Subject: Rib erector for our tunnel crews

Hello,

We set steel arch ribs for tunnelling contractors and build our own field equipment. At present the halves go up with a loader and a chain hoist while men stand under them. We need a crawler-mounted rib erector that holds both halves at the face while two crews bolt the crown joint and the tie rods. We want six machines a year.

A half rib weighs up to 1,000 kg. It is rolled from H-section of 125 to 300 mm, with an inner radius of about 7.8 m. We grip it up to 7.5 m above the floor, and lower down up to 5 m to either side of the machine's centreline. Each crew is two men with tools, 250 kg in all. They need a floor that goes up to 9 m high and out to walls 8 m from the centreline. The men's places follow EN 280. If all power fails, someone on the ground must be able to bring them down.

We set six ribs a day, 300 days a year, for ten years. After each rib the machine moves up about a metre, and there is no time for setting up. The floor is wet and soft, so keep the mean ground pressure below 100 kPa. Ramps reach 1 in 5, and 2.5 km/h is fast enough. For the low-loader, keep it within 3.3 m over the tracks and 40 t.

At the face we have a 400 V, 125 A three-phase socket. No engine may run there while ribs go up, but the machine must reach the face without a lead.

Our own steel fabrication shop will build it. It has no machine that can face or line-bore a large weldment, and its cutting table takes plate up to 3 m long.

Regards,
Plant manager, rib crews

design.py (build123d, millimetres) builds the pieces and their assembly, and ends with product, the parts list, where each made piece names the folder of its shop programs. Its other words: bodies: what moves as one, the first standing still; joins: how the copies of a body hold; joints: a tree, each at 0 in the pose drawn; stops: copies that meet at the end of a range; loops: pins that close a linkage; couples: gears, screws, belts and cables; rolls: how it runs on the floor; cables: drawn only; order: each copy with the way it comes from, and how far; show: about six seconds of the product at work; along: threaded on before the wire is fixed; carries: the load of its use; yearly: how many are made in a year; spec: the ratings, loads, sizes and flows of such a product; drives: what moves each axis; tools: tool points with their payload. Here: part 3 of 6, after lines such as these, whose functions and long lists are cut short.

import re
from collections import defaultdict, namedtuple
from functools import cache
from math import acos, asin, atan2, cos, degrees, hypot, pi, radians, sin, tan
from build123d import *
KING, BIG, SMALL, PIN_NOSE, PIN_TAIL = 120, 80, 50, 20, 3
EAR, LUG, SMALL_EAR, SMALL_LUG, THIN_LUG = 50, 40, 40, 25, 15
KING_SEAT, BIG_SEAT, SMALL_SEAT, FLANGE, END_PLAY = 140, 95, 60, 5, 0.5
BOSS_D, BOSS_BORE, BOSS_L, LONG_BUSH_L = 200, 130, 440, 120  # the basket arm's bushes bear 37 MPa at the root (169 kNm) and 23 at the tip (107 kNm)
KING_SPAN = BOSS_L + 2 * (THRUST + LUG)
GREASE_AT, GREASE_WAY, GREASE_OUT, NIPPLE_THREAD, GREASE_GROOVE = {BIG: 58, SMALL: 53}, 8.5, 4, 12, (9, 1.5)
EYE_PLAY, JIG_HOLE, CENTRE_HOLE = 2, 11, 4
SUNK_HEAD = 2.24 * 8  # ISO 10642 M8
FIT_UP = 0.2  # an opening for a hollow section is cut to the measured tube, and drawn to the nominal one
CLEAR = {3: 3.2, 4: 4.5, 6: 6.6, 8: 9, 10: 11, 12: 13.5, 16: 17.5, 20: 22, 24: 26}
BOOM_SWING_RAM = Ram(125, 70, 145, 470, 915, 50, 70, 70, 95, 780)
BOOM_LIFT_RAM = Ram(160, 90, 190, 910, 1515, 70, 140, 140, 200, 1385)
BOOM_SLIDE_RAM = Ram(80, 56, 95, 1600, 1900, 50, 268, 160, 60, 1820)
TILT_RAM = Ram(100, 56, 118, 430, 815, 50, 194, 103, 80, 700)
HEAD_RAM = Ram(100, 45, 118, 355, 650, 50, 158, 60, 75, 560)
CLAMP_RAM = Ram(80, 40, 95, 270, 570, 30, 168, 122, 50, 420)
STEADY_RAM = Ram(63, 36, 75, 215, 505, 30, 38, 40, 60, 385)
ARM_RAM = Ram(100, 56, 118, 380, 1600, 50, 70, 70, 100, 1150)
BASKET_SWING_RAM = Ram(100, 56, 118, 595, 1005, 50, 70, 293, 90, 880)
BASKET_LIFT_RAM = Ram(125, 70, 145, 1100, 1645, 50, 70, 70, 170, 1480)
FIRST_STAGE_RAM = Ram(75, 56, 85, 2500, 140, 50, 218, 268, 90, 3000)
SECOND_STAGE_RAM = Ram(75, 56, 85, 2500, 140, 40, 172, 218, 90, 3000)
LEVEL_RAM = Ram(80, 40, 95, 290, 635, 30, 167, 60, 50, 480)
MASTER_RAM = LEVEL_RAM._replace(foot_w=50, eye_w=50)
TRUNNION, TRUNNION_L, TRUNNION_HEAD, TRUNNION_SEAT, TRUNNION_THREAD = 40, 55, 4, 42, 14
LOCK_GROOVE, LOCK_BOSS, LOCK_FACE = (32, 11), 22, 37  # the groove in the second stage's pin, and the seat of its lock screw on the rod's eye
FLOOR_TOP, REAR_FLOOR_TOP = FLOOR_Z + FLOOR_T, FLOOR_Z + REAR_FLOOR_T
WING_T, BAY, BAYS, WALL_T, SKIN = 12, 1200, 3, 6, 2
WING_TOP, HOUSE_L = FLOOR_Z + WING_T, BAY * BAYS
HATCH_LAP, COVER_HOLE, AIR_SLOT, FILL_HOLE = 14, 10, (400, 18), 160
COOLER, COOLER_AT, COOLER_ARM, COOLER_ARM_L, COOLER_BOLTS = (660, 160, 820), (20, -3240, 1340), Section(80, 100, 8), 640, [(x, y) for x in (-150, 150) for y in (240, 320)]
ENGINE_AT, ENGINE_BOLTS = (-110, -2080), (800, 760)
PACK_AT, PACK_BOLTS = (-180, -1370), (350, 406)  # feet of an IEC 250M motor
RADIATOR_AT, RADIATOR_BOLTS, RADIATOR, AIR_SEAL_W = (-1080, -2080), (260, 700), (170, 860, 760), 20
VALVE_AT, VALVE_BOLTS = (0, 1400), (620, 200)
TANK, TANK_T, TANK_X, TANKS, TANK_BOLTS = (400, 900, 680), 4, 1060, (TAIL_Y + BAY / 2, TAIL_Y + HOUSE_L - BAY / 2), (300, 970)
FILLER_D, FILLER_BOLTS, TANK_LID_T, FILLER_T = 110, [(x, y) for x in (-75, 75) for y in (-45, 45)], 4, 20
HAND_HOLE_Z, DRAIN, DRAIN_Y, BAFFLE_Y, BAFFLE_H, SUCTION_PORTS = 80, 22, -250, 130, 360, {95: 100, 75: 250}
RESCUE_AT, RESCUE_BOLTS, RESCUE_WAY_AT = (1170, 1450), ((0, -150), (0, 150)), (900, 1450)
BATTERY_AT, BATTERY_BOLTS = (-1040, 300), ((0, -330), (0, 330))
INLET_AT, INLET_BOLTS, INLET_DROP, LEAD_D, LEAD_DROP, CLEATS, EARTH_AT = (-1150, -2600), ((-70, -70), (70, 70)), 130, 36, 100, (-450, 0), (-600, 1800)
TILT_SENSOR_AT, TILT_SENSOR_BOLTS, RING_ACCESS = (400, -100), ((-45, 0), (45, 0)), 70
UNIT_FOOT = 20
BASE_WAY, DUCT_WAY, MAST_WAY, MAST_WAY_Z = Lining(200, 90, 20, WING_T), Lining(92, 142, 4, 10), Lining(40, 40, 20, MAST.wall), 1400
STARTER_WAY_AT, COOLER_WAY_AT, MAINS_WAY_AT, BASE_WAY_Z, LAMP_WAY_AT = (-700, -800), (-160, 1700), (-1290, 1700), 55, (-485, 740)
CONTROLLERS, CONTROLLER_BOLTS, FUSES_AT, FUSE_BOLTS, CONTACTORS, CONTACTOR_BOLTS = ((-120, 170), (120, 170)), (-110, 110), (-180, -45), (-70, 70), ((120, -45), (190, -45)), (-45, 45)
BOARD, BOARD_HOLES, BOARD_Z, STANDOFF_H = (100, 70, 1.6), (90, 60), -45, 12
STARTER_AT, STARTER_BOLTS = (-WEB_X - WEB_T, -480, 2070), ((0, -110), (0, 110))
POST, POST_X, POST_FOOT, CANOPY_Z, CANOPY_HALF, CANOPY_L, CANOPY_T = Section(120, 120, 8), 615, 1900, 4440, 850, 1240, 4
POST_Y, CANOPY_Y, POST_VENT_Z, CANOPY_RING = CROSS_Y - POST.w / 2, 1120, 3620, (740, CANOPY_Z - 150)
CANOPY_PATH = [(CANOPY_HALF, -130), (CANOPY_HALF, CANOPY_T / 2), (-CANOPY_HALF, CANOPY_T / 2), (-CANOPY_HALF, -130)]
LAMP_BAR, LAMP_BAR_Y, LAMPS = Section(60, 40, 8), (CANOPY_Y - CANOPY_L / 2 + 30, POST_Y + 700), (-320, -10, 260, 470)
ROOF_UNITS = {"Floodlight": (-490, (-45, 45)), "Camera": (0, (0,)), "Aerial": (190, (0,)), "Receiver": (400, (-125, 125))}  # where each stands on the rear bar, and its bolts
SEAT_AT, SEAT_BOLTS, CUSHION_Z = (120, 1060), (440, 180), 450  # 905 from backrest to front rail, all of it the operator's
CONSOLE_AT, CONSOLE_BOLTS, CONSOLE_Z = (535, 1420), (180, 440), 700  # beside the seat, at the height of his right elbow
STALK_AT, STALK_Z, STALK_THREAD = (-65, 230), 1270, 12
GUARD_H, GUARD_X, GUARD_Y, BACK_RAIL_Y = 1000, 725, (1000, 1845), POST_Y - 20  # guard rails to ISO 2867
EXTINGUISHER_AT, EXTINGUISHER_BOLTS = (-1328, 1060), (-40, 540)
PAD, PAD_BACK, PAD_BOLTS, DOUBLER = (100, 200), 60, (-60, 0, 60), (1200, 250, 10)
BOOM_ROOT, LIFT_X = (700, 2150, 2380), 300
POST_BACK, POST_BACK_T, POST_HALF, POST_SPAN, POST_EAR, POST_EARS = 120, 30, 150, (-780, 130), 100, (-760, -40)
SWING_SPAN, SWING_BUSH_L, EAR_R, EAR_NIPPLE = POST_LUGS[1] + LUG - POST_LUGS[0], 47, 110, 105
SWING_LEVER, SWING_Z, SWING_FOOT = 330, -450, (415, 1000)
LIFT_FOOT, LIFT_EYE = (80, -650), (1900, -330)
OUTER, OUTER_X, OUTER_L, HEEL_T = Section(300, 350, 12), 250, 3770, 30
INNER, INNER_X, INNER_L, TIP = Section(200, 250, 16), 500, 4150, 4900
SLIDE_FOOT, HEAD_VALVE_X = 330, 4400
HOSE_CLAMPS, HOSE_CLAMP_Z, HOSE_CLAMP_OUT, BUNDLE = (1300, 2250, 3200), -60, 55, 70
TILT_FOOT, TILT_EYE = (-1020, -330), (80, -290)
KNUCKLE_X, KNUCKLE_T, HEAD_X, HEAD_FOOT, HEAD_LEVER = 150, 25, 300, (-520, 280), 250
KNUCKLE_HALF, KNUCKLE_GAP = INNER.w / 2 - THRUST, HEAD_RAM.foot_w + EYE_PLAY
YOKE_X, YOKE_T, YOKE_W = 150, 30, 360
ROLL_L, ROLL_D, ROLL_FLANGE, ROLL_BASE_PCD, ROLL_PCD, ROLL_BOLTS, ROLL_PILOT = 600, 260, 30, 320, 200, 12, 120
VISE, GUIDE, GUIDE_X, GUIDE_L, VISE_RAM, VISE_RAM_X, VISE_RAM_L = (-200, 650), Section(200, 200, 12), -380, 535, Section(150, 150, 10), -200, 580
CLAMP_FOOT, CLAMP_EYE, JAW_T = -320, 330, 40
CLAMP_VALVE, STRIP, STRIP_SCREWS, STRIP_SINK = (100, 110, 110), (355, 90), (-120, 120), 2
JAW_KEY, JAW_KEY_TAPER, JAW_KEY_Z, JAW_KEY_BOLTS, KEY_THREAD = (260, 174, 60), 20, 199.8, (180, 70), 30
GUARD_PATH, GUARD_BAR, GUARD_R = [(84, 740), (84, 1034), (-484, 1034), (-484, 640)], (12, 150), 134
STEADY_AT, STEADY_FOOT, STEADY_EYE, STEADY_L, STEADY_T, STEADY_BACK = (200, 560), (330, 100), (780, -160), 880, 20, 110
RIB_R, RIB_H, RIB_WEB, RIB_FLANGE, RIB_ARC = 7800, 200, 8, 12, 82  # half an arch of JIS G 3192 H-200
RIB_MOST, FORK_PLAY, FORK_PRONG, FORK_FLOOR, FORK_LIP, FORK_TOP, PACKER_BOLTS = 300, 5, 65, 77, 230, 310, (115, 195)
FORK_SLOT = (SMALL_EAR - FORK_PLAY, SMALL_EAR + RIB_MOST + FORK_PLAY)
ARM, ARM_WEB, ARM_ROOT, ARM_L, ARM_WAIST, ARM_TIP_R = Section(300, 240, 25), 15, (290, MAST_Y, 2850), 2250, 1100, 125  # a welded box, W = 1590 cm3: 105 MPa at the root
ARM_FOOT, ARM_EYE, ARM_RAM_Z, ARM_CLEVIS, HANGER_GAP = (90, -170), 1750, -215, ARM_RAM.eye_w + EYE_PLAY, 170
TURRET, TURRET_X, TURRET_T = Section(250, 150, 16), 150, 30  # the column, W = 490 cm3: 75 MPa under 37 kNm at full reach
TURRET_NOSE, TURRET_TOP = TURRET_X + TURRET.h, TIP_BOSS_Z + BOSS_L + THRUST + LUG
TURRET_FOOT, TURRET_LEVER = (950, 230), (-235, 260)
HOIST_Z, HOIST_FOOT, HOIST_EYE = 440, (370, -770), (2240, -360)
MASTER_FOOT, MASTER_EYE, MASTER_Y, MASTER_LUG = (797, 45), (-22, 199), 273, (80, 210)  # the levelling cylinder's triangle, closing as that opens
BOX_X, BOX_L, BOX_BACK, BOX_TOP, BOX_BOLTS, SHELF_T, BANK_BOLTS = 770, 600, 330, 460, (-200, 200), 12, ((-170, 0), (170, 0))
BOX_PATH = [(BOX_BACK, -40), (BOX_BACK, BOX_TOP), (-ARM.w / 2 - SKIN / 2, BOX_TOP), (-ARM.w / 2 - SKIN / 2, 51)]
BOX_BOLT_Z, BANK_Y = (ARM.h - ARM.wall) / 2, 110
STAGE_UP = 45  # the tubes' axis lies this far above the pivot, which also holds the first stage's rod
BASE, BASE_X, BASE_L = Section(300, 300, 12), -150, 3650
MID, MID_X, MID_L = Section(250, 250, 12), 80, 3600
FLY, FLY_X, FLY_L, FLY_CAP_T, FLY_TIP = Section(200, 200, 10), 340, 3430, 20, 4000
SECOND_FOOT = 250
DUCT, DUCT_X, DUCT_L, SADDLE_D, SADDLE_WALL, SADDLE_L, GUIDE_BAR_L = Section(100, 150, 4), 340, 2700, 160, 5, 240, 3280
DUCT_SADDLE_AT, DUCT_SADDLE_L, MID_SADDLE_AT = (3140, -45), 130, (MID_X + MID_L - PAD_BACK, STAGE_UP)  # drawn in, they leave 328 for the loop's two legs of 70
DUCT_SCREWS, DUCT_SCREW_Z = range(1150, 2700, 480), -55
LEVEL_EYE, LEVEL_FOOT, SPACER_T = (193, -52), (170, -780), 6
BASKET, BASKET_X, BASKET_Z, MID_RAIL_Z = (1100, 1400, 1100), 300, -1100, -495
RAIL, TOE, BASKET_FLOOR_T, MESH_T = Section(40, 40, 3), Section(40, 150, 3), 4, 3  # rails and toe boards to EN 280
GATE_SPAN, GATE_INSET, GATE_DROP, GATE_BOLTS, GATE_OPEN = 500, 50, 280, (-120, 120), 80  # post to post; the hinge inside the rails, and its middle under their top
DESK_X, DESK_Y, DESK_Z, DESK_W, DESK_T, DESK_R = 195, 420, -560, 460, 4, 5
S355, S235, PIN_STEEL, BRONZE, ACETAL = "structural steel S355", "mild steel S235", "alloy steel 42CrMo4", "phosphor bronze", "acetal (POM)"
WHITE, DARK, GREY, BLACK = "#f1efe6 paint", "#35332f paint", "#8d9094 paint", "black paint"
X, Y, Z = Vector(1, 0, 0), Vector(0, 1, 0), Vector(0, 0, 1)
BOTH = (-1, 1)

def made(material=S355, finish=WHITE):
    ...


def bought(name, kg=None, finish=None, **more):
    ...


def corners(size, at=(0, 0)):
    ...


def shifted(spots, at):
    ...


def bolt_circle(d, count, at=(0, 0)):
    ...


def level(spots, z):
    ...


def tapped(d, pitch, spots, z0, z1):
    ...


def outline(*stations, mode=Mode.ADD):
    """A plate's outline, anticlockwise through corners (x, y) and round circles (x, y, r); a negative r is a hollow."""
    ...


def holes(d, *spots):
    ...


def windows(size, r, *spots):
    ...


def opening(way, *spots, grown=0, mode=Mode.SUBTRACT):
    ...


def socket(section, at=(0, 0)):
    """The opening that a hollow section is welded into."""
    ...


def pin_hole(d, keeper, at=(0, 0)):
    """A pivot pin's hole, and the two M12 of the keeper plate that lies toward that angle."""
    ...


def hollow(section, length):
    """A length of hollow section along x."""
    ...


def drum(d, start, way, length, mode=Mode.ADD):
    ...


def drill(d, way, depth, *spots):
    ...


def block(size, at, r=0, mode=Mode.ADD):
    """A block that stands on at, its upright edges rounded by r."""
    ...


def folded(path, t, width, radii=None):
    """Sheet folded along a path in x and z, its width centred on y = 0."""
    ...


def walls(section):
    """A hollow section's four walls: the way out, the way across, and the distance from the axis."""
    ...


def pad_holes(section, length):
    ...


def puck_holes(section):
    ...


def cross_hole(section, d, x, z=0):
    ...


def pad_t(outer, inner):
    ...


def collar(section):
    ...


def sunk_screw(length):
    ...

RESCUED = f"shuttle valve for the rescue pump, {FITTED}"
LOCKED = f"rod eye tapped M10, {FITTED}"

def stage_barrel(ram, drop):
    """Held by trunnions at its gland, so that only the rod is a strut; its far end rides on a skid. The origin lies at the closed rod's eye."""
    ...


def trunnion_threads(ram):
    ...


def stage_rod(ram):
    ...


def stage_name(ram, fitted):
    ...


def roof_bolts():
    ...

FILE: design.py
@made(S235)
def make_deck_toe_board():
    with BuildPart() as part:
        hollow(TOE, GUARD_Y[1] - GUARD_Y[0] - RAIL.w)
    return part.part


@made()
def make_canopy_post():
    with BuildPart() as part:
        hollow(POST, CANOPY_Z - POST.h - POST_FOOT)
        drill(18, Z, POST.wall, (POST_VENT_Z - POST_FOOT, 0, -POST.h / 2))
    return part.part


@made()
def make_canopy_beam():
    with BuildPart() as part:
        hollow(POST, CANOPY_L)
    return part.part


@made()
def make_lamp_bar():
    with BuildPart() as part:
        hollow(LAMP_BAR, 2 * POST_X - POST.w)
        drill(8, Z, LAMP_BAR.wall, *[(x + POST_X - POST.w / 2, 0, -LAMP_BAR.h / 2) for x in LAMPS])
        drill(8, -Z, LAMP_BAR.wall, *[(x + POST_X - POST.w / 2, 0, LAMP_BAR.h / 2) for x in roof_bolts()])
    return part.part


@made(S235)
def make_canopy():
    with BuildPart() as part:
        folded(CANOPY_PATH, CANOPY_T, CANOPY_L, [DESK_R] * 2)
        drill(COVER_HOLE, Z, CANOPY_T, *[(x, LAMP_BAR_Y[0] - CANOPY_Y, 0) for x in roof_bolts()])
    return part.part


@made(S235)
def make_canopy_gusset():
    with BuildPart() as part:
        with BuildSketch():
            outline((POST_X - 130, CANOPY_T), (POST_X - 60, -100, 30), (CANOPY_HALF - 20, -110, 22), (CANOPY_HALF + 2, CANOPY_T))
        extrude(amount=WALL_T)
    return part.part


@made(S235, GREY)
def make_tank_floor():
    with BuildPart() as part:
        with BuildSketch():
            RectangleRounded(TANK[0] + 20, TANK[1] + 120, 15)
            holes(CLEAR[12], *corners(TANK_BOLTS))
            holes(DRAIN, (0, DRAIN_Y))
        extrude(amount=WING_T)
    return part.part


@made(S235, GREY)
def make_tank_side():
    with BuildPart() as part:
        with BuildSketch():
            Rectangle(TANK[1], TANK[2], align=(Align.CENTER, Align.MIN))
        extrude(amount=TANK_T)
    return part.part


@made(S235, GREY)
def make_tank_end():
    with BuildPart() as part:
        with BuildSketch():
            Rectangle(TANK[0] - 2 * TANK_T, TANK[2], align=(Align.CENTER, Align.MIN))
            holes(FILLER_D + 2, (0, HAND_HOLE_Z))
        extrude(amount=TANK_T)
    return part.part


@made(S235, GREY)
def make_tank_baffle():
    """Returning oil sheds its air as it passes over it to the outlet; its corners let the tank drain."""
    with BuildPart() as part:
        with BuildSketch() as plate:
            Rectangle(TANK[0] - 2 * TANK_T, BAFFLE_H, align=(Align.CENTER, Align.MIN))
            chamfer(plate.vertices().group_by(Axis.Y)[0], 40)
        extrude(amount=TANK_T)
    return part.part


@made(S235, GREY)
def make_tank_lid():
    with BuildPart() as part:
        with BuildSketch():
            RectangleRounded(TANK[0] + 12, TANK[1] + 12, 6)
            holes(FILLER_D + 2, (0, 0))
        extrude(amount=TANK_LID_T)
    return part.part


@made(S235, GREY)
def make_filler_flange():
    """The wall under it closes its threads, so that no hole passes the seal."""
    with BuildPart() as part:
        with BuildSketch():
            RectangleRounded(210, 150, 40)
            holes(FILLER_D + 2, (0, 0))
            holes(10, *FILLER_BOLTS)
        extrude(amount=FILLER_T)
    return part.part


# ---- Bought units of the carrier

@bought("tank-top unit with its gasket: filler, breather, return filter, dip pipe and level switch", 9, BLACK)
def make_tank_head():
    with BuildPart() as part:
        block((200, 140, 10), (0, 0, 0), 40)
        drum(FILLER_D, (0, 0, 90), -Z, 400)
        drum(50, (0, 0, 0), -Z, TANK[2] - 40)
        drill(CLEAR[10], Z, 10, *level(FILLER_BOLTS, 0))
    return part.part


@bought("clean-out cover with its gasket", 2, BLACK)
def make_tank_cover():
    with BuildPart() as part:
        block((200, 140, 10), (0, 0, 0), 40)
        drill(CLEAR[10], Z, 10, *level(FILLER_BOLTS, 0))
    return part.part


@bought("suction strainer 300 l/min with gasket, shut-off valve and outlets DN 80 and DN 63", 14, BLACK)
def make_suction_unit():
    with BuildPart() as part:
        add(make_tank_cover())
        drum(FILLER_D - 10, (0, 0, 0), -Z, 250)
        drum(FILLER_D + 10, (0, 0, 0), Z, 310)
        for d, z in SUCTION_PORTS.items():
            drum(d, (0, 0, z), X + Y, 90)
    return part.part


@bought("screw plug DIN 910 M22 x 1.5 with sealing ring", 0.07, "zinc steel", threads=[{"male": True, "d": DRAIN, "pitch": 1.5, "from": [0, 0, 0], "to": [0, 0, -WING_T]}])
def make_drain_plug():
    with BuildPart() as part:
        with BuildSketch():
            RegularPolygon(9.5, 6, major_radius=False)
        extrude(amount=12)
        drum(27, (0, 0, 0), Z, 4)
        drum(DRAIN, (0, 0, 0), -Z, WING_T)
    return part.part


@bought("emergency lowering unit: double-acting 45 cc hand pump with relief valve, hand selector for four outlets that vents them at rest, and two-channel stop button", 14, "#c8201c paint")
def make_rescue_pump():
    with BuildPart() as part:
        block((220, 340, 8), (0, 0, 0), 15)
        block((180, 240, 100), (0, 0, 8), 10)
        drum(20, (60, 120, 70), Y, 480)  # lever
        drum(44, (-40, 60, 108), Z, 35)
        drum(50, (20, -60, 108), Z, 25)
        block((90, 16, 14), (40, -60, 133), 6)  # the selector's handle
        drill(CLEAR[8], Z, 8, *level(RESCUE_BOLTS, 0))
    return part.part


@bought("six-cylinder diesel engine 123 kW on rubber mounts, with 24 V control unit, energise-to-run fuel valve, silencer and SAE C twin piston pump", 760, "#d9a520 paint")
def make_engine():
    with BuildPart() as part:
        for x in (-ENGINE_BOLTS[0] / 2, ENGINE_BOLTS[0] / 2):
            block((110, ENGINE_BOLTS[1] + 60, UNIT_FOOT), (x, 0, 0), 15)
            block((90, 520, 230), (x, 0, UNIT_FOOT))
        block((680, 300, 170), (0, 0, 60), 40)  # sump
        block((940, 420, 480), (0, 0, 230), 30)  # crankcase
        block((900, 300, 150), (0, 0, 710), 25)  # head
        block((860, 220, 70), (0, 0, 860), 50)  # rocker cover
        drum(500, (470, 0, 430), X, 140)  # flywheel housing
        drum(250, (610, 0, 430), X, 330)  # pump
        drum(120, (-470, 0, 520), -X, 200)
        drum(480, (-670, 0, 520), -X, 60)  # fan
        drum(240, (-420, 300, 850), X, 700)  # silencer
        block((300, 160, 140), (0, 220, 680), 30)
        drum(230, (-100, -250, 880), X, 460)  # air cleaner
        drum(130, (150, -250, 330), X, 320)  # starter
        block((200, 50, 160), (290, 235, 500), 10)  # control unit
        drill(CLEAR[16], Z, UNIT_FOOT, *level(corners(ENGINE_BOLTS), 0))
    return part.part


@bought("motor-pump set: 55 kW 400 V IEC 250M motor with bell housing and 100 cc piston pump", 480, "#3d6a8f paint")
def make_power_pack():
    with BuildPart() as part:
        block((PACK_BOLTS[0] + 80, PACK_BOLTS[1] + 80, UNIT_FOOT), (0, 0, 0), 15)
        block((260, 300, 120), (0, 0, UNIT_FOOT))
        drum(460, (-420, 0, 300), X, 780)
        fillet(part.edges().sort_by(Axis.X)[0], 50)
        drum(520, (360, 0, 300), X, 30)
        drum(330, (390, 0, 300), X, 170)
        block((280, 220, 230), (700, 0, 185), 30)
        block((220, 220, 130), (100, 0, 500), 20)  # terminal box
        drill(CLEAR[16], Z, UNIT_FOOT, *level(corners(PACK_BOLTS), 0))
    return part.part


@bought("radiator and charge-air cooler with shroud", 70, BLACK)
def make_radiator():
    with BuildPart() as part:
        block((RADIATOR_BOLTS[0] + 50, RADIATOR_BOLTS[1] + 60, UNIT_FOOT), (0, 0, 0), 15)
        block(RADIATOR, (0, 0, UNIT_FOOT), 20)
        fan = (85, 0, REAR_FLOOR_TOP + 520 - WING_TOP)
        drum(500, fan, X, 200)
        drill(496, X, 200, fan)
        drill(CLEAR[12], Z, UNIT_FOOT, *level(corners(RADIATOR_BOLTS), 0))
    return part.part


@bought("air-blast oil cooler 40 kW with hydraulic fan motor", 85, "#a9a9b0 paint")
def make_oil_cooler():
    with BuildPart() as part:
        block((COOLER[0], COOLER[1], COOLER[2]), (0, -COOLER[1] / 2, 0), 8)
        with BuildSketch(Plane.XZ.offset(COOLER[1])):
            with Locations((0, COOLER[2] / 2)), GridLocations(24, 0, 25, 1):
                Rectangle(12, COOLER[2] - 190)
        extrude(amount=-15, mode=Mode.SUBTRACT)
        for z in (75, COOLER[2] - 81):  # the header tanks' seams
            block((COOLER[0], 12, 6), (0, -COOLER[1], z), mode=Mode.SUBTRACT)
        with BuildSketch(Plane.XZ.offset(COOLER[1])):
            with Locations(*corners((COOLER[0] - 70, COOLER[2] - 80), (0, COOLER[2] / 2))):
                RegularPolygon(10, 6)
        extrude(amount=7)
        drum(560, (0, 0, COOLER[2] / 2), Y, 110)
        drum(150, (0, 110, COOLER[2] / 2), Y, 130)
        block((400, 360, UNIT_FOOT), (0, 180, 0))
        drill(CLEAR[8], Z, UNIT_FOOT, *level(COOLER_BOLTS, 0))
    return part.part


@bought("load-sensing proportional valve bank, 14 sections with pressure limiters, two inlet checks, 21 MPa relief and normally open dump valve, 24 V", 110, GREY)
def make_main_valve():
    with BuildPart() as part:
        block((VALVE_BOLTS[0] + 50, VALVE_BOLTS[1] + 50, UNIT_FOOT), (0, 0, 0), 10)
        block((560, 180, 150), (0, 0, UNIT_FOOT))
        with Locations((0, 0, 90)), GridLocations(39, 0, 14, 1):
            Cylinder(14, 320, rotation=(90, 0, 0))
        drum(44, (240, 60, 170), Z, 80)  # the dump valve's coil
        drill(CLEAR[12], Z, UNIT_FOOT, *level(corners(VALVE_BOLTS), 0))
    return part.part


@bought("two 12 V 120 Ah batteries in their tray, with isolator and fuses", 80, "black plastic")
def make_battery():
    with BuildPart() as part:
        block((400, 720, UNIT_FOOT), (0, 0, 0), 15)
        for side in BOTH:
            block((180, 510, 220), (side * 95, 0, UNIT_FOOT), 10)
            drum(20, (side * 95, -200, 240), Z, 20)
        drill(CLEAR[12], Z, UNIT_FOOT, *level(BATTERY_BOLTS, 0))
    return part.part


@bought("star-delta starter cabinet 55 kW 400 V, with glands, isolator, 125 A breaker, self-holding 24 V start circuit, overload, earth-leakage and phase relays, and 24 V 40 A supply", 70, WHITE)
def make_starter():
    with BuildPart() as part:
        block((10, 200, 280), (-5, -40, -140))
        block((340, 300, 560), (-180, -200, -140), 12)
        drill(CLEAR[10], -X, 10, *[(0, y, z) for y, z in STARTER_BOLTS])
    return part.part


@bought("operator's seat on a sprung pedestal, with seat switch", 40, "black plastic")
def make_seat():
    with BuildPart() as part:
        block((500, 300, UNIT_FOOT), (0, 0, 0), 30)
        block((240, 240, CUSHION_Z - 110), (0, 0, 0), 40)
        block((480, 460, 110), (0, 40, CUSHION_Z - 110), 70)
        block((460, 100, 460), (0, -190, CUSHION_Z - 10), 45)
        drill(CLEAR[8], Z, UNIT_FOOT, *level(corners(SEAT_BOLTS), 0))
    return part.part

@bought("side console 24 V with joysticks, monitor, key switch, diesel or electric selector, the motor's start and stop buttons, reset button and two-channel stop button", 55, WHITE,
        threads=tapped(16, 1.5, [STALK_AT], STALK_Z, STALK_Z - STALK_THREAD - 3))
def make_console():
    with BuildPart() as part:
        block((260, 500, UNIT_FOOT), (0, 0, 0), 30)
        block((200, 300, CONSOLE_Z - 140), (0, 0, 0), 20)
        block((300, 700, 140), (0, 0, CONSOLE_Z - 140), 40)
        block((180, 40, 200), (50, 300, CONSOLE_Z), 10)  # monitor
        for x, y in corners((130, 150), (-35, -130)):
            drum(16, (x, y, CONSOLE_Z), Z, 110)
            drum(40, (x, y, CONSOLE_Z + 110), Z, 70)
        drum(50, (-100, 60, CONSOLE_Z), Z, 35)  # the stop button
        with Locations((40, 90, CONSOLE_Z)), GridLocations(60, 60, 2, 2):
            Cylinder(15, 30)  # selector, start, stop and reset
        drum(30, (*STALK_AT, CONSOLE_Z), Z, STALK_Z - CONSOLE_Z)
        drill(16, -Z, STALK_THREAD + 3, (*STALK_AT, STALK_Z))
        drill(CLEAR[8], Z, UNIT_FOOT, *level(corners(CONSOLE_BOLTS), 0))
    return part.part


@bought("warning lamp 24 V 3 W with sounder, on an M16 x 1.5 stud", 0.2, "#c8201c plastic", material="PC", threads=[{"male": True, "d": 16, "pitch": 1.5, "from": [0, 0, 0], "to": [0, 0, -STALK_THREAD]}])
def make_warning_lamp():
    """Shows that the load limiter has cut in."""
    with BuildPart() as part:
        drum(70, (0, 0, 0), Z, 90)
        fillet(part.edges().sort_by(Axis.Z)[-1], 15)
        drum(16, (0, 0, 0), -Z, STALK_THREAD)
    return part.part


@bought("LED work lamp 24 V 50 W", 2, BLACK)
def make_work_lamp():
    with BuildPart() as part:
        block((50, 100, 5), (0, 25, -5))
        block((150, 80, 125), (0, 80, -130), 20)
        drill(CLEAR[8], -Z, 5, (0, 0, 0))
    return part.part


@bought("LED floodlight 24 V 200 W on a stirrup", 9, "aluminium")
def make_floodlight():
    with BuildPart() as part:
        block((370, 60, 5), (0, 0, 0))
        for side in BOTH:
            block((6, 100, 210), (side * 182, 30, 0))
        block((358, 70, 230), (0, 95, 30), 8)
        block((270, 70, 80), (0, 95, 260), 20)
        with Locations((0, 45, 150)), GridLocations(44, 0, 8, 1):
            Box(8, 30, 190)
        drill(CLEAR[8], Z, 5, *[(x, 0, 0) for x in ROOF_UNITS["Floodlight"][1]])
    return part.part


@bought("radio aerial on a swivel foot", 0.6, "white plastic")
def make_aerial():
    with BuildPart() as part:
        block((50, 110, 5), (0, 30, 0), 10)
        drum(24, (0, 60, 5), Z, 130)
        drum(56, (0, 40, 150), Y, 40)
        drum(16, (0, 60, 150), Vector(-1, 0, 0.3), 270)
        drill(CLEAR[8], Z, 5, (0, 0, 0))
    return part.part


@bought("reversing camera 24 V on its bracket", 0.5, "white plastic")
def make_camera():
    with BuildPart() as part:
        block((60, 80, 5), (0, -20, 0), 10)
        block((100, 70, 110), (0, -75, -70), 15)
        drum(40, (0, -110, -25), -Y, 10)
        drill(CLEAR[8], Z, 5, (0, 0, 0))
    return part.part


@bought("radio receiver 24 V, CAN, with whip", 1.5, "white plastic")
def make_receiver():
    with BuildPart() as part:
        block((280, 50, 5), (0, 0, 0), 10)
        block((210, 140, 55), (0, 45, 0), 12)
        drum(10, (90, 90, 55), Z, 90)
        drill(CLEAR[8], Z, 5, *[(x, 0, 0) for x in ROOF_UNITS["Receiver"][1]])
    return part.part


@bought("powder fire extinguisher 6 kg in its vehicle bracket", 11, "#c8201c paint")
def make_extinguisher():
    with BuildPart() as part:
        drum(150, (0, -78, 0), Z, 420)
        fillet(part.edges().sort_by(Axis.Z)[-1], 55)
        drum(40, (0, -78, 420), Z, 45)
        block((110, 24, 25), (-20, -78, 465), 8)
        block((60, 5, 640), (0, -2.5, -70))
        drill(CLEAR[6], -Y, 5, *[(0, 0, z) for z in EXTINGUISHER_BOLTS])
    return part.part


@bought("weld-on lashing ring, 20 kN", 0.4, GREY)
def make_lashing_ring():
    with BuildPart() as part:
        with BuildSketch(Plane.XY.offset(3)):
            SlotOverall(90, 56, rotation=90)
            SlotOverall(66, 32, rotation=90, mode=Mode.SUBTRACT)
        extrude(amount=12)
        block((26, 44, 20), (0, 39, 0), 5)
    return part.part


@bought("mobile machine controller 24 V, CAN, 32 valve outputs of 2 A", 1.5, "black plastic")
def make_controller():
    with BuildPart() as part:
        block((170, 250, 6), (0, 0, 0), 15)
        block((160, 180, 45), (0, 0, 6), 15)
        block((110, 30, 26), (0, -100, 24))
        drill(CLEAR[6], Z, 6, *[(0, v, 0) for v in CONTROLLER_BOLTS])
        drill(24, Z, 50, (0, CONTROLLER_BOLTS[0], 6))
    return part.part


@bought("blade fuse block, two rails of six ways, 24 V 60 A", 0.3, "black plastic")
def make_fuse_block():
    with BuildPart() as part:
        block((90, 160, 6), (0, 0, 0), 10)
        block((80, 110, 35), (0, 0, 6), 8)
        drill(CLEAR[6], Z, 6, *[(0, v, 0) for v in FUSE_BOLTS])
    return part.part


@bought("DC contactor 24 V 50 A with mirror contact, coil 70 ohm with suppressor", 0.25, "black plastic")
def make_valve_contactor():
    with BuildPart() as part:
        block((50, 110, 6), (0, 0, 0), 10)
        block((50, 60, 55), (0, 0, 6), 8)
        drill(CLEAR[6], Z, 6, *[(0, v, 0) for v in CONTACTOR_BOLTS])
    return part.part


@bought("safety relay 24 V, PL e, IP65: two channels with cross-short detection, guided contacts 6 A, contactor feedback and monitored manual reset", 0.4, "#e8c41c plastic")
def make_safety_relay():
    with BuildPart() as part:
        block((70, 160, 6), (0, 0, 0), 10)
        block((60, 110, 70), (0, 0, 6), 6)
        drill(CLEAR[6], Z, 6, *[(0, v, 0) for v in FUSE_BOLTS])
    return part.part


@bought("load and moment limiter 24 V to EN 280, two channels, PL d, with two guided safety contacts and an interlock input, CAN, IP67", 1, "aluminium")
def make_load_limiter():
    with BuildPart() as part:
        block((150, 160, 6), (0, 0, 0), 10)
        block((140, 110, 45), (0, 0, 6), 10)
        drill(CLEAR[6], Z, 6, *[(0, v, 0) for v in FUSE_BOLTS])
    return part.part


@bought("two-axis inclination sensor 24 V, CAN", 0.4, "aluminium")
def make_tilt_sensor():
    with BuildPart() as part:
        block((115, 60, 6), (0, 0, 0), 10)
        block((60, 60, 35), (0, 0, 6), 8)
        drill(CLEAR[8], Z, 6, *level(TILT_SENSOR_BOLTS, 0))
    return part.part


@bought("angled appliance inlet IEC 60309, 400 V 125 A, 3P+E, with pilot contact and gland", 3, "#c8201c plastic", material="PA6")
def make_mains_inlet():
    """It points inward: the trailing lead runs through two cleats and drops midway between the tracks."""
    with BuildPart() as part:
        block((180, 180, 12), (0, 0, -12), 15)
        block((100, 100, INLET_DROP), (0, 0, -INLET_DROP), 20)
        drum(130, (-65, 0, -INLET_DROP), X, 200)
        drill(90, -X, 70, (135, 0, -INLET_DROP))
        drill(CLEAR[12], -Z, 12, *level(INLET_BOLTS, 0))
    return part.part


@bought("cable cleat DIN 3015 heavy series for 36, with weld plate and rubber insert", 1.2, BLACK)
def make_cable_cleat():
    with BuildPart() as part:
        block((60, 90, LEAD_DROP + 30), (0, 0, 0), 10)
        drill(LEAD_D, X, 60, (-30, 0, LEAD_DROP))
    return part.part


@made("FR4", "green plastic")
def make_stop_board():
    """Fuses, flyback diodes and lamps of the three coils that a stop drops: fuel valve, dump valve and the motor's holding relay."""
    with BuildPart() as part:
        with BuildSketch():
            RectangleRounded(*BOARD[:2], 3)
            holes(CLEAR[3], *corners(BOARD_HOLES))
        extrude(amount=BOARD[2])
    return part.part


@bought("STANDOFF M3x12")
def make_standoff():
    with BuildPart() as part:
        drum(4.2, (0, 0, 0), Z, STANDOFF_H)
        drill(3, Z, STANDOFF_H, (0, 0, 0))
    return part.part


@bought("ISO7045 M3x6")
def make_board_screw():
    with BuildPart() as part:
        drum(5.6, (0, 0, 0), Z, 2.4)
        fillet(part.edges().sort_by(Axis.Z)[-1], 1.2)
        drum(3, (0, 0, 0), -Z, 6)
    return part.part


# ---- Catcher boom. Plates that are bored have jig holes, by which mill and welding jig hold them

@made()
def make_post_back():
    with BuildPart() as part:
        with BuildSketch():
            outline((-POST_HALF, POST_SPAN[0]), (POST_HALF, POST_SPAN[0]), (POST_HALF, POST_SPAN[1]), (-POST_HALF, POST_SPAN[1]))
        extrude(amount=POST_BACK_T)
    return part.part


def ear_nipple():
    """Where a swing post's ear is greased, and the way out."""
    out = X.rotate(Axis.Z, EAR_NIPPLE)
    return out * EAR_R + Z * POST_EAR / 2, out


@made()
def make_post_ear():
    with BuildPart() as part:
        with BuildSketch():
            outline((0, 0, EAR_R), (POST_BACK, -POST_HALF + 15), (POST_BACK, POST_HALF - 15))
            holes(BIG_SEAT, (0, 0))
            holes(JIG_HOLE, (80, -80), (80, 80))
        extrude(amount=POST_EAR)
        nipple, out = ear_nipple()
        drill(10, -out, NIPPLE_THREAD, nipple)
        drill(GREASE_WAY, -out, EAR_R, nipple)  # grease fills the gap between the bushes, and leaves through both
    return part.part


@made()
def make_post_cheek():
    with BuildPart() as part:
        with BuildSketch():
            back = POST_BACK + POST_BACK_T - LIFT_X
            outline((back, POST_SPAN[0]), (*LIFT_FOOT, 110), (130, -330, -100), (0, 0, 110), (back, POST_SPAN[1]))
            holes(BIG_SEAT, (0, 0))
            holes(BOOM_LIFT_RAM.pin, LIFT_FOOT)
            holes(JIG_HOLE, (-80, -120), (-80, -620))
        extrude(amount=EAR)
    return part.part


@made()
def make_post_lever():
    with BuildPart() as part:
        with BuildSketch():
            outline((POST_BACK, -100), (POST_BACK, POST_HALF), (0, SWING_LEVER, 65), (20, 0, 40))
            holes(BOOM_SWING_RAM.pin, (0, SWING_LEVER))
        extrude(amount=SMALL_LUG)
    return part.part


@made()
def make_outer_tube():
    with BuildPart() as part:
        hollow(OUTER, OUTER_L)
        cross_hole(OUTER, BOOM_SLIDE_RAM.pin, SLIDE_FOOT - OUTER_X)
        pad_holes(OUTER, OUTER_L)
    return part.part


@made()
def make_boom_heel():
    with BuildPart() as part:
        with BuildSketch():
            RectangleRounded(OUTER.w + 60, OUTER.h + 30, 20)
            holes(70, (0, 115))
        extrude(amount=HEEL_T)
    return part.part


@made()
def make_boom_foot():
    with BuildPart() as part:
        with BuildSketch():
            outline((0, 0, 115), (OUTER_X - HEEL_T, -170), (OUTER_X - HEEL_T, 170))
            pin_hole(BIG, 0)
        extrude(amount=LUG)
    return part.part


@made()
def make_lift_lug():
    with BuildPart() as part:
        with BuildSketch():
            top = -OUTER.h / 2 - DOUBLER[2] - LIFT_EYE[1]
            outline((0, 0, 95), (650, top - 20), (650, top), (-95, top))
            holes(BOOM_LIFT_RAM.pin, (0, 0))
            holes(JIG_HOLE, (-50, 110), (300, 110))
        extrude(amount=LUG)
    return part.part


@bought("hose clamp DIN 3015 for 70, with weld plate and rubber insert", 0.9, BLACK)
def make_hose_clamp():
    with BuildPart() as part:
        block((45, 120, 2 * HOSE_CLAMP_OUT), (0, 0, 0), 10)
        drill(BUNDLE + 2, X, 50, (-25, 0, HOSE_CLAMP_OUT))
    return part.part


@made()
def make_outer_collar():
    return collar(OUTER)


@made()
def make_inner_tube():
    with BuildPart() as part:
        hollow(INNER, INNER_L)
        cross_hole(INNER, BOOM_SLIDE_RAM.pin, SLIDE_FOOT + BOOM_SLIDE_RAM.closed - INNER_X)
        puck_holes(INNER)
        drill(10, -Z, INNER.wall, *level(shifted(BANK_BOLTS, (HEAD_VALVE_X - INNER_X, 0)), INNER.h / 2))
    return part.part


@made()
def make_head_cheek():
    with BuildPart() as part:
        with BuildSketch():
            outline((0, 0, 90), (-250, 135), (-840, 135), (-840, -225), (*TILT_FOOT, 65), (-760, -300, 80), (-450, -130))
            pin_hole(SMALL, 180)
            holes(TILT_RAM.pin, TILT_FOOT)
        extrude(amount=SMALL_LUG)
    return part.part


@made()
def make_knuckle_cheek():
    with BuildPart() as part:
        with BuildSketch():
            outline((0, 0, 85), (*TILT_EYE, 65), (KNUCKLE_X, -190), (KNUCKLE_X, 125))
            holes(SMALL_SEAT, (0, 0))
            holes(TILT_RAM.pin, TILT_EYE)
            holes(JIG_HOLE, (110, 60), (70, -170))
        extrude(amount=SMALL_EAR)
    return part.part


@made()
def make_knuckle_plate():
    with BuildPart() as part:
        with BuildSketch():
            outline((-KNUCKLE_HALF, -190), (KNUCKLE_HALF, -190), (KNUCKLE_HALF, 135), (-KNUCKLE_HALF, 135))
        extrude(amount=KNUCKLE_T)
    return part.part


@made()
def make_knuckle_ear():
    """Reaches back beside the boom to hold the head's swing cylinder."""
    with BuildPart() as part:
        with BuildSketch():
            face = KNUCKLE_X + KNUCKLE_T
            outline((face, -KNUCKLE_HALF), (HEAD_X, 0, 80), (110, HEAD_FOOT[1] - 30, 45), (*HEAD_FOOT, 55), (100, 150), (face, KNUCKLE_HALF))
            holes(SMALL_SEAT, (HEAD_X, 0))
            holes(HEAD_RAM.pin, HEAD_FOOT)
            holes(JIG_HOLE, (205, -55), (120, 220))
        extrude(amount=SMALL_EAR)
    return part.part


@made()
def make_yoke_plate():
    with BuildPart() as part:
        with BuildSketch():
            RectangleRounded(YOKE_W, YOKE_W, 40)
            holes(ROLL_PILOT + 2, (0, 0))
            holes(16, *bolt_circle(ROLL_BASE_PCD, ROLL_BOLTS))
        extrude(amount=YOKE_T)
    return part.part


@made()
def make_yoke_lug():
    with BuildPart() as part:
        with BuildSketch():
            outline((0, 0, 80), (YOKE_X, -120), (YOKE_X, 120))
            pin_hole(SMALL, 0)
        extrude(amount=SMALL_LUG)
    return part.part


@made()
def make_yoke_lever():
    with BuildPart() as part:
        with BuildSketch():
            outline((YOKE_X, 20), (YOKE_X, YOKE_W / 2), (0, HEAD_LEVER, 58), (60, 60))
            holes(HEAD_RAM.pin, (0, HEAD_LEVER))
        extrude(amount=THIN_LUG)
    return part.part


ROLL_UNIT = "helical hydraulic rotary actuator, 360 degrees, 14 kNm at 21 MPa, with counterbalance valve and angle sensor"


@bought(ROLL_UNIT, 140, WHITE)
def make_roll_housing():
    with BuildPart() as part:
        drum(YOKE_W - 4, (0, 0, 0), Z, ROLL_FLANGE)
        drum(ROLL_PILOT, (0, 0, 0), -Z, 15)
        drum(ROLL_D, (0, 0, 0), Z, ROLL_L - 40.5)
        block((50, 60, 130), (0, -ROLL_D / 2 - 15, 130))
        drill(140.2, Z, ROLL_L, (0, 0, 40))
        drill(200.2, Z, 100.2, (0, 0, 39.9))
        drill(CLEAR[16], Z, ROLL_FLANGE, *level(bolt_circle(ROLL_BASE_PCD, ROLL_BOLTS), 0))
    return part.part


@bought(ROLL_UNIT, 75, "steel", threads=tapped(20, 2.5, bolt_circle(ROLL_PCD, ROLL_BOLTS), ROLL_L, ROLL_L - 36))
def make_roll_shaft():
    with BuildPart() as part:
        drum(200, (0, 0, 40), Z, 100)
        drum(140, (0, 0, 40), Z, ROLL_L - 60)
        drum(ROLL_D - 4, (0, 0, ROLL_L), -Z, 40)
        drum(ROLL_PILOT, (0, 0, ROLL_L), Z, 15)
        drill(20, -Z, 36, *level(bolt_circle(ROLL_PCD, ROLL_BOLTS), ROLL_L))
    return part.part


@made()
def make_catcher_plate():
    """Its head is the clamp's fixed jaw."""
    with BuildPart() as part:
        with BuildSketch():
            outline((0, 0, 190), (150, 250, 60), (STEADY_AT[0] - STEADY_BACK, 440), (-50, 900, 140), (-350, 900, 140), (-390, 620, 100), (-400, 300, -200))
            socket(GUIDE, VISE)
            holes(ROLL_PILOT + 2, (0, 0))
            holes(CLEAR[20], *bolt_circle(ROLL_PCD, ROLL_BOLTS))
        extrude(amount=SMALL_EAR)
    return part.part


@made()
def make_steady_ear():
    with BuildPart() as part:
        with BuildSketch():
            outline((0, 0, 70), (-STEADY_BACK, 70), (-STEADY_BACK, -70))
            holes(SMALL_SEAT, (0, 0))
        extrude(amount=SMALL_EAR)
    return part.part


@made()
def make_clamp_guide():
    with BuildPart() as part:
        hollow(GUIDE, GUIDE_L)
        cross_hole(GUIDE, CLAMP_RAM.pin, CLAMP_FOOT - GUIDE_X)
    return part.part


@made()
def make_guide_cap():
    with BuildPart() as part:
        with BuildSketch():
            RectangleRounded(270, 270, 20)
            holes(90, (0, 0))
        extrude(amount=THIN_LUG)
    return part.part


@made()
def make_cap_frame():
    """Shields the hoses where they enter the guide."""
    with BuildPart() as part:
        with BuildSketch():
            RectangleRounded(GUIDE.w, GUIDE.h, 15)
            windows((GUIDE.w - 40, GUIDE.h - 40), 10, (0, 0))
        extrude(amount=THIN_LUG)
    return part.part


@made(S235)
def make_clamp_guard():
    with BuildPart() as part:
        with BuildLine() as line:
            FilletPolyline(*GUARD_PATH, radius=GUARD_R)
        with BuildSketch(Plane(line.line @ 0, x_dir=X, z_dir=line.line % 0)):
            Rectangle(*GUARD_BAR)
        sweep(path=line.line)
    return part.part


@made()
def make_clamp_slide():
    with BuildPart() as part:
        hollow(VISE_RAM, VISE_RAM_L)
        cross_hole(VISE_RAM, CLAMP_RAM.pin, CLAMP_EYE - VISE_RAM_X)
        for out, _, far in walls(VISE_RAM):
            drill(8, -out, VISE_RAM.wall, *[X * (STRIP[0] / 2 + x) + out * far for x in STRIP_SCREWS])
    return part.part


@made(ACETAL, "black plastic")
def make_slide_strip():
    """Four of them carry the clamp's slide in its guide, at 8 MPa under the full grip"""
    with BuildPart() as part:
        t = pad_t(GUIDE, VISE_RAM)
        block((*STRIP, t), (0, 0, 0))
        with Locations(*[(x, 0, t) for x in STRIP_SCREWS]):
            CounterSinkHole(CLEAR[8] / 2, SUNK_HEAD / 2 + STRIP_SINK, counter_sink_angle=90)
    return part.part


@bought("ISO10642 M8x20")
def make_strip_screw():
    return sunk_screw(20)


@made()
def make_clamp_jaw():
    with BuildPart() as part:
        with BuildSketch():
            outline((-100, -90, 40), (100, -90, 40), (130, 280, 40), (-130, 280, 40))
            socket(VISE_RAM)
            holes(CLEAR[16], *corners(JAW_KEY_BOLTS, (0, JAW_KEY_Z)))
        extrude(amount=JAW_T)
    return part.part


@made()
def make_jaw_key():
    """A wedge that finds a rib 20 off its seat and then fills the room between its flanges; changed with the rib's size."""
    with BuildPart() as part:
        with BuildSketch(Plane.YZ):
            Trapezoid(*JAW_KEY[1:], 90 - JAW_KEY_TAPER, align=(Align.CENTER, Align.MIN))
        extrude(amount=JAW_KEY[0] / 2, both=True)
        drill(16, Z, KEY_THREAD, *level(corners(JAW_KEY_BOLTS), 0))
    return part.part


@made()
def make_steady_lug():
    with BuildPart() as part:
        with BuildSketch():
            outline((*STEADY_FOOT, 42), (150, 260), (150, 60))
            holes(STEADY_RAM.pin, STEADY_FOOT)
        extrude(amount=THIN_LUG)
    return part.part


@made()
def make_steady_arm():
    with BuildPart() as part:
        with BuildSketch():
            outline((0, 0, 75), (400, -420, -330), (*STEADY_EYE, 45), (STEADY_L, -90), (STEADY_L, 60), (300, 120))
            pin_hole(SMALL, 0)
            holes(STEADY_RAM.pin, STEADY_EYE)
        extrude(amount=STEADY_T)
    return part.part


@made()
def make_steady_fork():
    """Cradles the rib 1.3 m from the clamp; bare, its slot takes an H-300."""
    with BuildPart() as part:
        near, far = FORK_SLOT
        with BuildSketch():
            outline((-20, -70, 20), (far + FORK_PRONG - 30, -30, 30), (far + FORK_PRONG - 15, FORK_TOP - 15, 15), (far, FORK_LIP), (far, FORK_FLOOR),
                    (near, FORK_FLOOR), (near, FORK_LIP), (near - 50, FORK_TOP - 20, 20))
        extrude(amount=JAW_T)
        drill(CLEAR[16], X, FORK_PRONG, *[(far, y, JAW_T / 2) for y in PACKER_BOLTS])
    return part.part


@made()
def make_fork_packer():
    """Narrows the fork to the rib in use; changed with the rib's size, like the jaw's key"""
    with BuildPart() as part:
        face, far = SMALL_EAR + RIB_H + FORK_PLAY, FORK_SLOT[1]
        with BuildSketch():
            outline((face, FORK_FLOOR), (far - 4, FORK_FLOOR), (far, FORK_FLOOR + 4), (far, FORK_TOP), (face + 35, FORK_TOP), (face, FORK_LIP))
        extrude(amount=JAW_T)
        drill(16, -X, KEY_THREAD + 5, *[(far, y, JAW_T / 2) for y in PACKER_BOLTS])
    return part.part


@bought("half arch rib H-200 with joint plates", 580, "#8b8fa0 paint", prop=True)
def make_arch_rib():
    with BuildPart() as part:
        with BuildSketch(Plane.XZ):
            with Locations((RIB_R + RIB_H / 2, RIB_H / 2)):
                Rectangle(RIB_H, RIB_WEB)
                with GridLocations(RIB_H - RIB_FLANGE, 0, 2, 1):
                    Rectangle(RIB_FLANGE, RIB_H)
        revolve(axis=Axis.Z, revolution_arc=RIB_ARC)
        with Locations(*[Rot(0, 0, angle) * Pos(RIB_R + RIB_H / 2, 0, RIB_H / 2) for angle in (0, RIB_ARC)]):
            Box(RIB_H + 60, 16, RIB_H + 30)
    return part.part


# ---- Basket arm and boom

@made()
def make_arm_flange():
    """Tapped in both edges, to serve either hand."""
    with BuildPart() as part:
        with BuildSketch():
            outline((0, 0, ARM.w / 2), (ARM_WAIST, -ARM.w / 2), (ARM_L, 0, ARM_TIP_R), (ARM_WAIST, ARM.w / 2))
            holes(BOSS_D + FIT_UP, (0, 0), (ARM_L, 0))
        extrude(amount=ARM.wall)
        for side in BOTH:
            drill(8, Y * -side, 16, *[(BOX_X + x, side * ARM.w / 2, ARM.wall / 2) for x in BOX_BOLTS])
    return part.part


@made()
def make_arm_web():
    with BuildPart() as part:
        with BuildSketch():
            Rectangle(ARM_L + 60, ARM.h - 2 * ARM.wall)
        extrude(amount=ARM_WEB)
    return part.part


@made()
def make_king_boss():
    """No tool here line-bores 140: the seats are turned in a 30 wall before welding, and the king pins have more play"""
    with BuildPart() as part:
        drum(BOSS_D, (0, 0, 0), Z, BOSS_L)
        drill(BOSS_BORE, Z, BOSS_L, (0, 0, 0))
        drill(KING_SEAT, Z, LONG_BUSH_L + 2, (0, 0, 0), (0, 0, BOSS_L - LONG_BUSH_L - 2))
        rims = part.edges().filter_by(GeomType.CIRCLE).group_by(Axis.Z)
        chamfer(rims[0] + rims[-1], 1)
        drill(10, -X, BOSS_D / 2, (BOSS_D / 2, 0, BOSS_L / 2))  # grease fills the room between the bushes, and leaves through both
    return part.part


@made()
def make_hanger_side():
    with BuildPart() as part:
        with BuildSketch():
            low = ARM_RAM_Z - 70
            outline((-210, -ARM.h / 2), (-90, low), (90, low), (115, -ARM.h / 2))
        extrude(amount=STEADY_T)
    return part.part


@made()
def make_hanger_lug():
    with BuildPart() as part:
        with BuildSketch():
            Rectangle(150, HANGER_GAP)
            holes(ARM_RAM.pin, (0, 0))
        extrude(amount=SMALL_LUG)
    return part.part


@made()
def make_arm_lug():
    with BuildPart() as part:
        with BuildSketch():
            web = BOSS_D / 2 + ARM_WEB
            outline((TURRET_FOOT[0] - 400, web), (TURRET_FOOT[0] + 80, web), (*TURRET_FOOT, 60))
            holes(BASKET_SWING_RAM.pin, TURRET_FOOT)
        extrude(amount=SMALL_LUG)
    return part.part


@made()
def make_valve_shelf():
    with BuildPart() as part:
        with BuildSketch():
            outline((-BOX_L / 2, 10 - ARM.w / 2), (BOX_L / 2, 10 - ARM.w / 2), (BOX_L / 2, 170), (100, 170), (100, BOX_BACK - 10), (-BOX_L / 2, BOX_BACK - 10))
            holes(10, *shifted(BANK_BOLTS, (0, BANK_Y)))
        extrude(amount=SHELF_T)
    return part.part


@made(S235)
def make_valve_cover():
    with BuildPart() as part:
        folded(BOX_PATH, SKIN, BOX_L)
        drill(CLEAR[8], -X, SKIN, *[(-ARM.w / 2, y, BOX_BOLT_Z) for y in BOX_BOLTS])
    return part.part


@made(S235)
def make_valve_cover_end():
    with BuildPart() as part:
        with BuildSketch():
            low, top, near, far = ARM.h / 2 + SHELF_T, BOX_TOP - SKIN / 2, -ARM.w / 2, BOX_BACK - SKIN / 2
            outline((near, low), (far, low), (far - 5, top - 5, 5), (near + 5, top - 5, 5))
            windows((240, 340), 40, (BANK_Y, low))
        extrude(amount=SKIN)
    return part.part


@bought("proportional valve bank, 6 sections with pressure limiters and port reliefs, 24 V", 32, GREY)
def make_valve_bank():
    """At rest its spools open both ports to tank, and the counterbalance valves hold the load; only the one that trims a basket's level is shut."""
    with BuildPart() as part:
        block((390, 110, 10), (0, 0, 0), 10)
        block((280, 100, 130), (0, 0, 10))
        with Locations((0, 0, 170)), GridLocations(45, 0, 6, 1):
            Cylinder(18, 70)
        drill(CLEAR[10], Z, 10, *level(BANK_BOLTS, 0))
    return part.part


@made()
def make_turret_plate():
    with BuildPart() as part:
        with BuildSketch():
            outline((TURRET_NOSE + 15, -240), (TURRET_NOSE + 15, 240), (*TURRET_LEVER, 60), (-110, -290, 40), (90, -290, 40))
            pin_hole(KING, 180)
            pin_hole(BASKET_SWING_RAM.pin, 0, TURRET_LEVER)
            holes(JIG_HOLE, (120, -160), (120, 160), (-110, -160), (-230, 170))
        extrude(amount=LUG)
    return part.part


@made()
def make_turret_sole():
    with BuildPart() as part:
        with BuildSketch():
            outline((0, 0, 130), (TURRET_NOSE, -TURRET.w / 2 - 20), (TURRET_NOSE, TURRET.w / 2 + 20))
            holes(KING, (0, 0))
            holes(JIG_HOLE, (-95, 0), (110, -95), (110, 95))
        extrude(amount=LUG)
    return part.part


@made()
def make_turret_lever():
    """Passes under the arm and round its boss, to the lower end of the swing cylinder's pin."""
    with BuildPart() as part:
        with BuildSketch():
            side = TURRET.w / 2
            outline((TURRET_X, -90), (TURRET_X, side), (TURRET_NOSE - 30, side), (TURRET_NOSE - 30, 200), (0, 270, 50), (*TURRET_LEVER, 60), (-110, 125), (0, 0, -115), (115, -90))
            holes(BASKET_SWING_RAM.pin, TURRET_LEVER)
        extrude(amount=LUG)
    return part.part


@made()
def make_turret_front():
    """A closed column between the turret's plate and its sole."""
    with BuildPart() as part:
        hollow(TURRET, KING_SPAN - 2 * LUG)
    return part.part


@made()
def make_turret_cheek():
    with BuildPart() as part:
        with BuildSketch():
            outline((-140, TURRET_TOP - HOIST_Z), (TURRET_NOSE, TURRET_TOP - HOIST_Z), (TURRET_NOSE, TURRET_TOP - HOIST_Z + 20), (0, 0, 90))
            pin_hole(SMALL, -90)
        extrude(amount=TURRET_T)
    return part.part


@made()
def make_turret_lug():
    with BuildPart() as part:
        with BuildSketch():
            outline((TURRET_NOSE, TURRET_TOP - KING_SPAN - HOIST_Z), (*HOIST_FOOT, 60), (TURRET_NOSE, -450))
            holes(BASKET_LIFT_RAM.pin, HOIST_FOOT)
        extrude(amount=SMALL_LUG)
    return part.part


@made()
def make_master_horn():
    """Holds the rod of the levelling circuit's master cylinder; its window lets the grease gun to the boom's pin."""
    with BuildPart() as part:
        with BuildSketch():
            outline((-130, TURRET_TOP - HOIST_Z), (110, TURRET_TOP - HOIST_Z), (0, 0, 90), (*MASTER_EYE, 45))
            holes(MASTER_RAM.pin, MASTER_EYE)
            holes(SMALL + 10, (0, 0))
        extrude(amount=THIN_LUG)
    return part.part


@made()
def make_master_shelf():
    with BuildPart() as part:
        with BuildSketch():
            outline((-50, BASE.w / 2), (300, BASE.w / 2), (50, MASTER_Y + 55), (-50, MASTER_Y + 55))
        extrude(amount=THIN_LUG)
    return part.part


@made()
def make_master_lug():
    with BuildPart() as part:
        with BuildSketch():
            Rectangle(*MASTER_LUG)
            holes(MASTER_RAM.pin, (0, 0))
        extrude(amount=THIN_LUG)
    return part.part


@made()
def make_base_tube():
    with BuildPart() as part:
        hollow(BASE, BASE_L)
        cross_hole(BASE, SMALL + EYE_PLAY, -BASE_X, -STAGE_UP)
        pad_holes(BASE, BASE_L)
    return part.part


@made()
def make_base_cap():
    with BuildPart() as part:
        with BuildSketch():
            RectangleRounded(BASE.w - BASE.wall, BASE.h - BASE.wall, 1.5 * BASE.wall)
            opening(BASE_WAY, (0, BASE_WAY_Z))
        extrude(amount=WING_T)
    return part.part


@made()
def make_base_ear():
    with BuildPart() as part:
        with BuildSketch():
            outline((0, 0, 72), (240, 0, 72))
            holes(SMALL_SEAT, (0, 0))
            holes(JIG_HOLE, (-54, 0), (240, 0))
        extrude(amount=SMALL_EAR)
    return part.part


@made()
def make_hoist_lug():
    with BuildPart() as part:
        with BuildSketch():
            top = STAGE_UP - BASE.h / 2 - DOUBLER[2] - HOIST_EYE[1]
            outline((0, 0, 70), (950, top - 15), (950, top), (-90, top))
            holes(BASKET_LIFT_RAM.pin, (0, 0))
        extrude(amount=SMALL_LUG)
    return part.part


@made()
def make_base_collar():
    return collar(BASE)


@made()
def make_mid_collar():
    return collar(MID)


@made(S235)
def make_hose_duct():
    with BuildPart() as part:
        hollow(DUCT, DUCT_L)
        for x in DUCT_SCREWS:  # they hold the bundle's ties; tapped for either hand
            cross_hole(DUCT, 8, x, DUCT_SCREW_Z)
    return part.part


@made(S235)
def make_guide_rest():
    """Keeps the hose guide off the bundle in the duct."""
    with BuildPart() as part:
        with BuildSketch():
            Rectangle(40, DUCT.w - 2 * DUCT.wall)
        extrude(amount=WALL_T)
    return part.part


@made(S235)
def make_hose_guide():
    with BuildPart() as part:
        hollow(RAIL, GUIDE_BAR_L)
    return part.part


def saddle(length):
    with BuildPart() as part:
        drum(SADDLE_D, (0, 0, 0), X, length)
        drill(SADDLE_D - 2 * SADDLE_WALL, X, length, (0, 0, 0))
    return part.part


@made(S235)
def make_hose_saddle():
    return saddle(SADDLE_L)


@made(S235)
def make_duct_saddle():
    return saddle(DUCT_SADDLE_L)


@made()
def make_mid_tube():
    with BuildPart() as part:
        hollow(MID, MID_L)
        cross_hole(MID, TRUNNION, FIRST_STAGE_RAM.closed - MID_X, -STAGE_UP)
        cross_hole(MID, SECOND_STAGE_RAM.pin, SECOND_FOOT - MID_X, STAGE_UP)
        puck_holes(MID)
        pad_holes(MID, MID_L)
    return part.part


@made()
def make_fly_tube():
    with BuildPart() as part:
        hollow(FLY, FLY_L)
        cross_hole(FLY, TRUNNION, SECOND_FOOT + SECOND_STAGE_RAM.closed - FLY_X, STAGE_UP)
        puck_holes(FLY)
    return part.part


@made()
def make_fly_cap():
    with BuildPart() as part:
        with BuildSketch():
            RectangleRounded(FLY.w + 20, FLY.h + 20, 25)
        extrude(amount=FLY_CAP_T)
    return part.part


@made()
def make_fly_nose():
    with BuildPart() as part:
        with BuildSketch():
            back = FLY_X + FLY_L + FLY_CAP_T - FLY_TIP
            outline((back, -FLY.h / 2), (*LEVEL_EYE, 42), (0, 0, 80), (back, FLY.h / 2))
            holes(SMALL_SEAT, (0, 0))
            holes(LEVEL_RAM.pin, LEVEL_EYE)
            holes(JIG_HOLE, (-140, 0), (110, -30))
        extrude(amount=SMALL_EAR)
    return part.part


@bought(stage_name(FIRST_STAGE_RAM, RESCUED), 46, WHITE, threads=trunnion_threads(FIRST_STAGE_RAM))
def make_first_stage_barrel():
    return stage_barrel(FIRST_STAGE_RAM, FLY.h / 2 - FLY.wall - STAGE_UP)


@bought(stage_name(FIRST_STAGE_RAM, RESCUED), 36, "chrome")
def make_first_stage_rod():
    return stage_rod(FIRST_STAGE_RAM)


@bought(stage_name(SECOND_STAGE_RAM, LOCKED), 46, WHITE, threads=trunnion_threads(SECOND_STAGE_RAM))
def make_second_stage_barrel():
    return stage_barrel(SECOND_STAGE_RAM, FLY.h / 2 - FLY.wall + STAGE_UP)


@bought(stage_name(SECOND_STAGE_RAM, LOCKED), 32, "chrome", threads=[{"male": False, "d": 10, "pitch": 1.5, "from": [-LOCK_FACE, 0, 0], "to": [-SECOND_STAGE_RAM.pin / 2, 0, 0]}])
def make_second_stage_rod():
    with BuildPart() as part:
        add(stage_rod(SECOND_STAGE_RAM))
        drum(LOCK_BOSS, X * -LOCK_FACE, X, 10)
        drill(10, X, LOCK_FACE, X * -LOCK_FACE)
    return part.part

# ---- Basket

BASKET_IN = (BASKET[0] - 2 * RAIL.w, BASKET[1] - 2 * RAIL.w)
SPINE_GAP, SPINE_TOP, SPINE_BROW, SPINE_R, SPINE_COVER_L = LEVEL_RAM.foot_w + EYE_PLAY, 250, 60, 80, 120
SPINE_SLOPE = degrees(atan2(SPINE_TOP, SPINE_BROW) - asin(SPINE_R / hypot(SPINE_BROW, SPINE_TOP)))


@made()
def make_basket_spine():
    """Hangs on the boom's tip and reaches under the floor."""
    with BuildPart() as part:
        with BuildSketch():
            nose, under = BASKET_X + BASKET[0], BASKET_Z - BASKET_FLOOR_T
            outline((0, 0, SPINE_R), (70, -200), (110, -1190, 40), (nose, under - 40), (nose, under), (BASKET_X, under), (BASKET_X, SPINE_TOP), (SPINE_BROW, SPINE_TOP))
            pin_hole(SMALL, 0)
            holes(LEVEL_RAM.pin, LEVEL_FOOT)
        extrude(amount=THIN_LUG)
    return part.part


@made(S355, "steel")
def make_spine_spacer():
    with BuildPart() as part:
        with BuildSketch():
            Circle(45)
            holes(SMALL + 0.5, (0, 0))
        extrude(amount=SPACER_T)
    return part.part


@made()
def make_spine_web():
    with BuildPart() as part:
        with BuildSketch():
            Rectangle(SPINE_GAP, SPINE_TOP - BASKET_Z, align=(Align.CENTER, Align.MIN))
        extrude(amount=WALL_T)
    return part.part


@made()
def make_spine_cap():
    with BuildPart() as part:
        with BuildSketch():
            RectangleRounded(270, 240, 30)
        extrude(amount=WALL_T)
    return part.part


@made()
def make_spine_cover():
    """Closes the spine's head above the boom's tip."""
    with BuildPart() as part:
        with BuildSketch():
            Rectangle(SPINE_COVER_L, SPINE_GAP + THIN_LUG, align=(Align.MAX, Align.CENTER))
        extrude(amount=WALL_T)
    return part.part


@made(S235)
def make_basket_post():
    with BuildPart() as part:
        hollow(RAIL, BASKET[2])
    return part.part


@made(S235)
def make_long_rail():
    with BuildPart() as part:
        hollow(RAIL, BASKET_IN[1])
    return part.part


@made(S235)
def make_short_rail():
    with BuildPart() as part:
        hollow(RAIL, BASKET_IN[0])
    return part.part


@made(S235)
def make_basket_stile():
    with BuildPart() as part:
        hollow(RAIL, (BASKET[2] - TOE.h) / 2 - RAIL.h)
    return part.part


def gate_post(length):
    """Its x runs down from the top."""
    with BuildPart() as part:
        hollow(RAIL, length)
        for z in GATE_BOLTS:
            cross_hole(RAIL, CLEAR[8], GATE_DROP + z)
    return part.part


@made(S235)
def make_gate_post():
    return gate_post(BASKET[2] - TOE.h)


@made(S235)
def make_gate_rail():
    with BuildPart() as part:
        hollow(RAIL, BASKET_IN[0] - GATE_SPAN)
    return part.part


GATE_UNIT = "self-closing safety gate after EN ISO 14122-3 for a 460 opening, with sprung torque hinge"
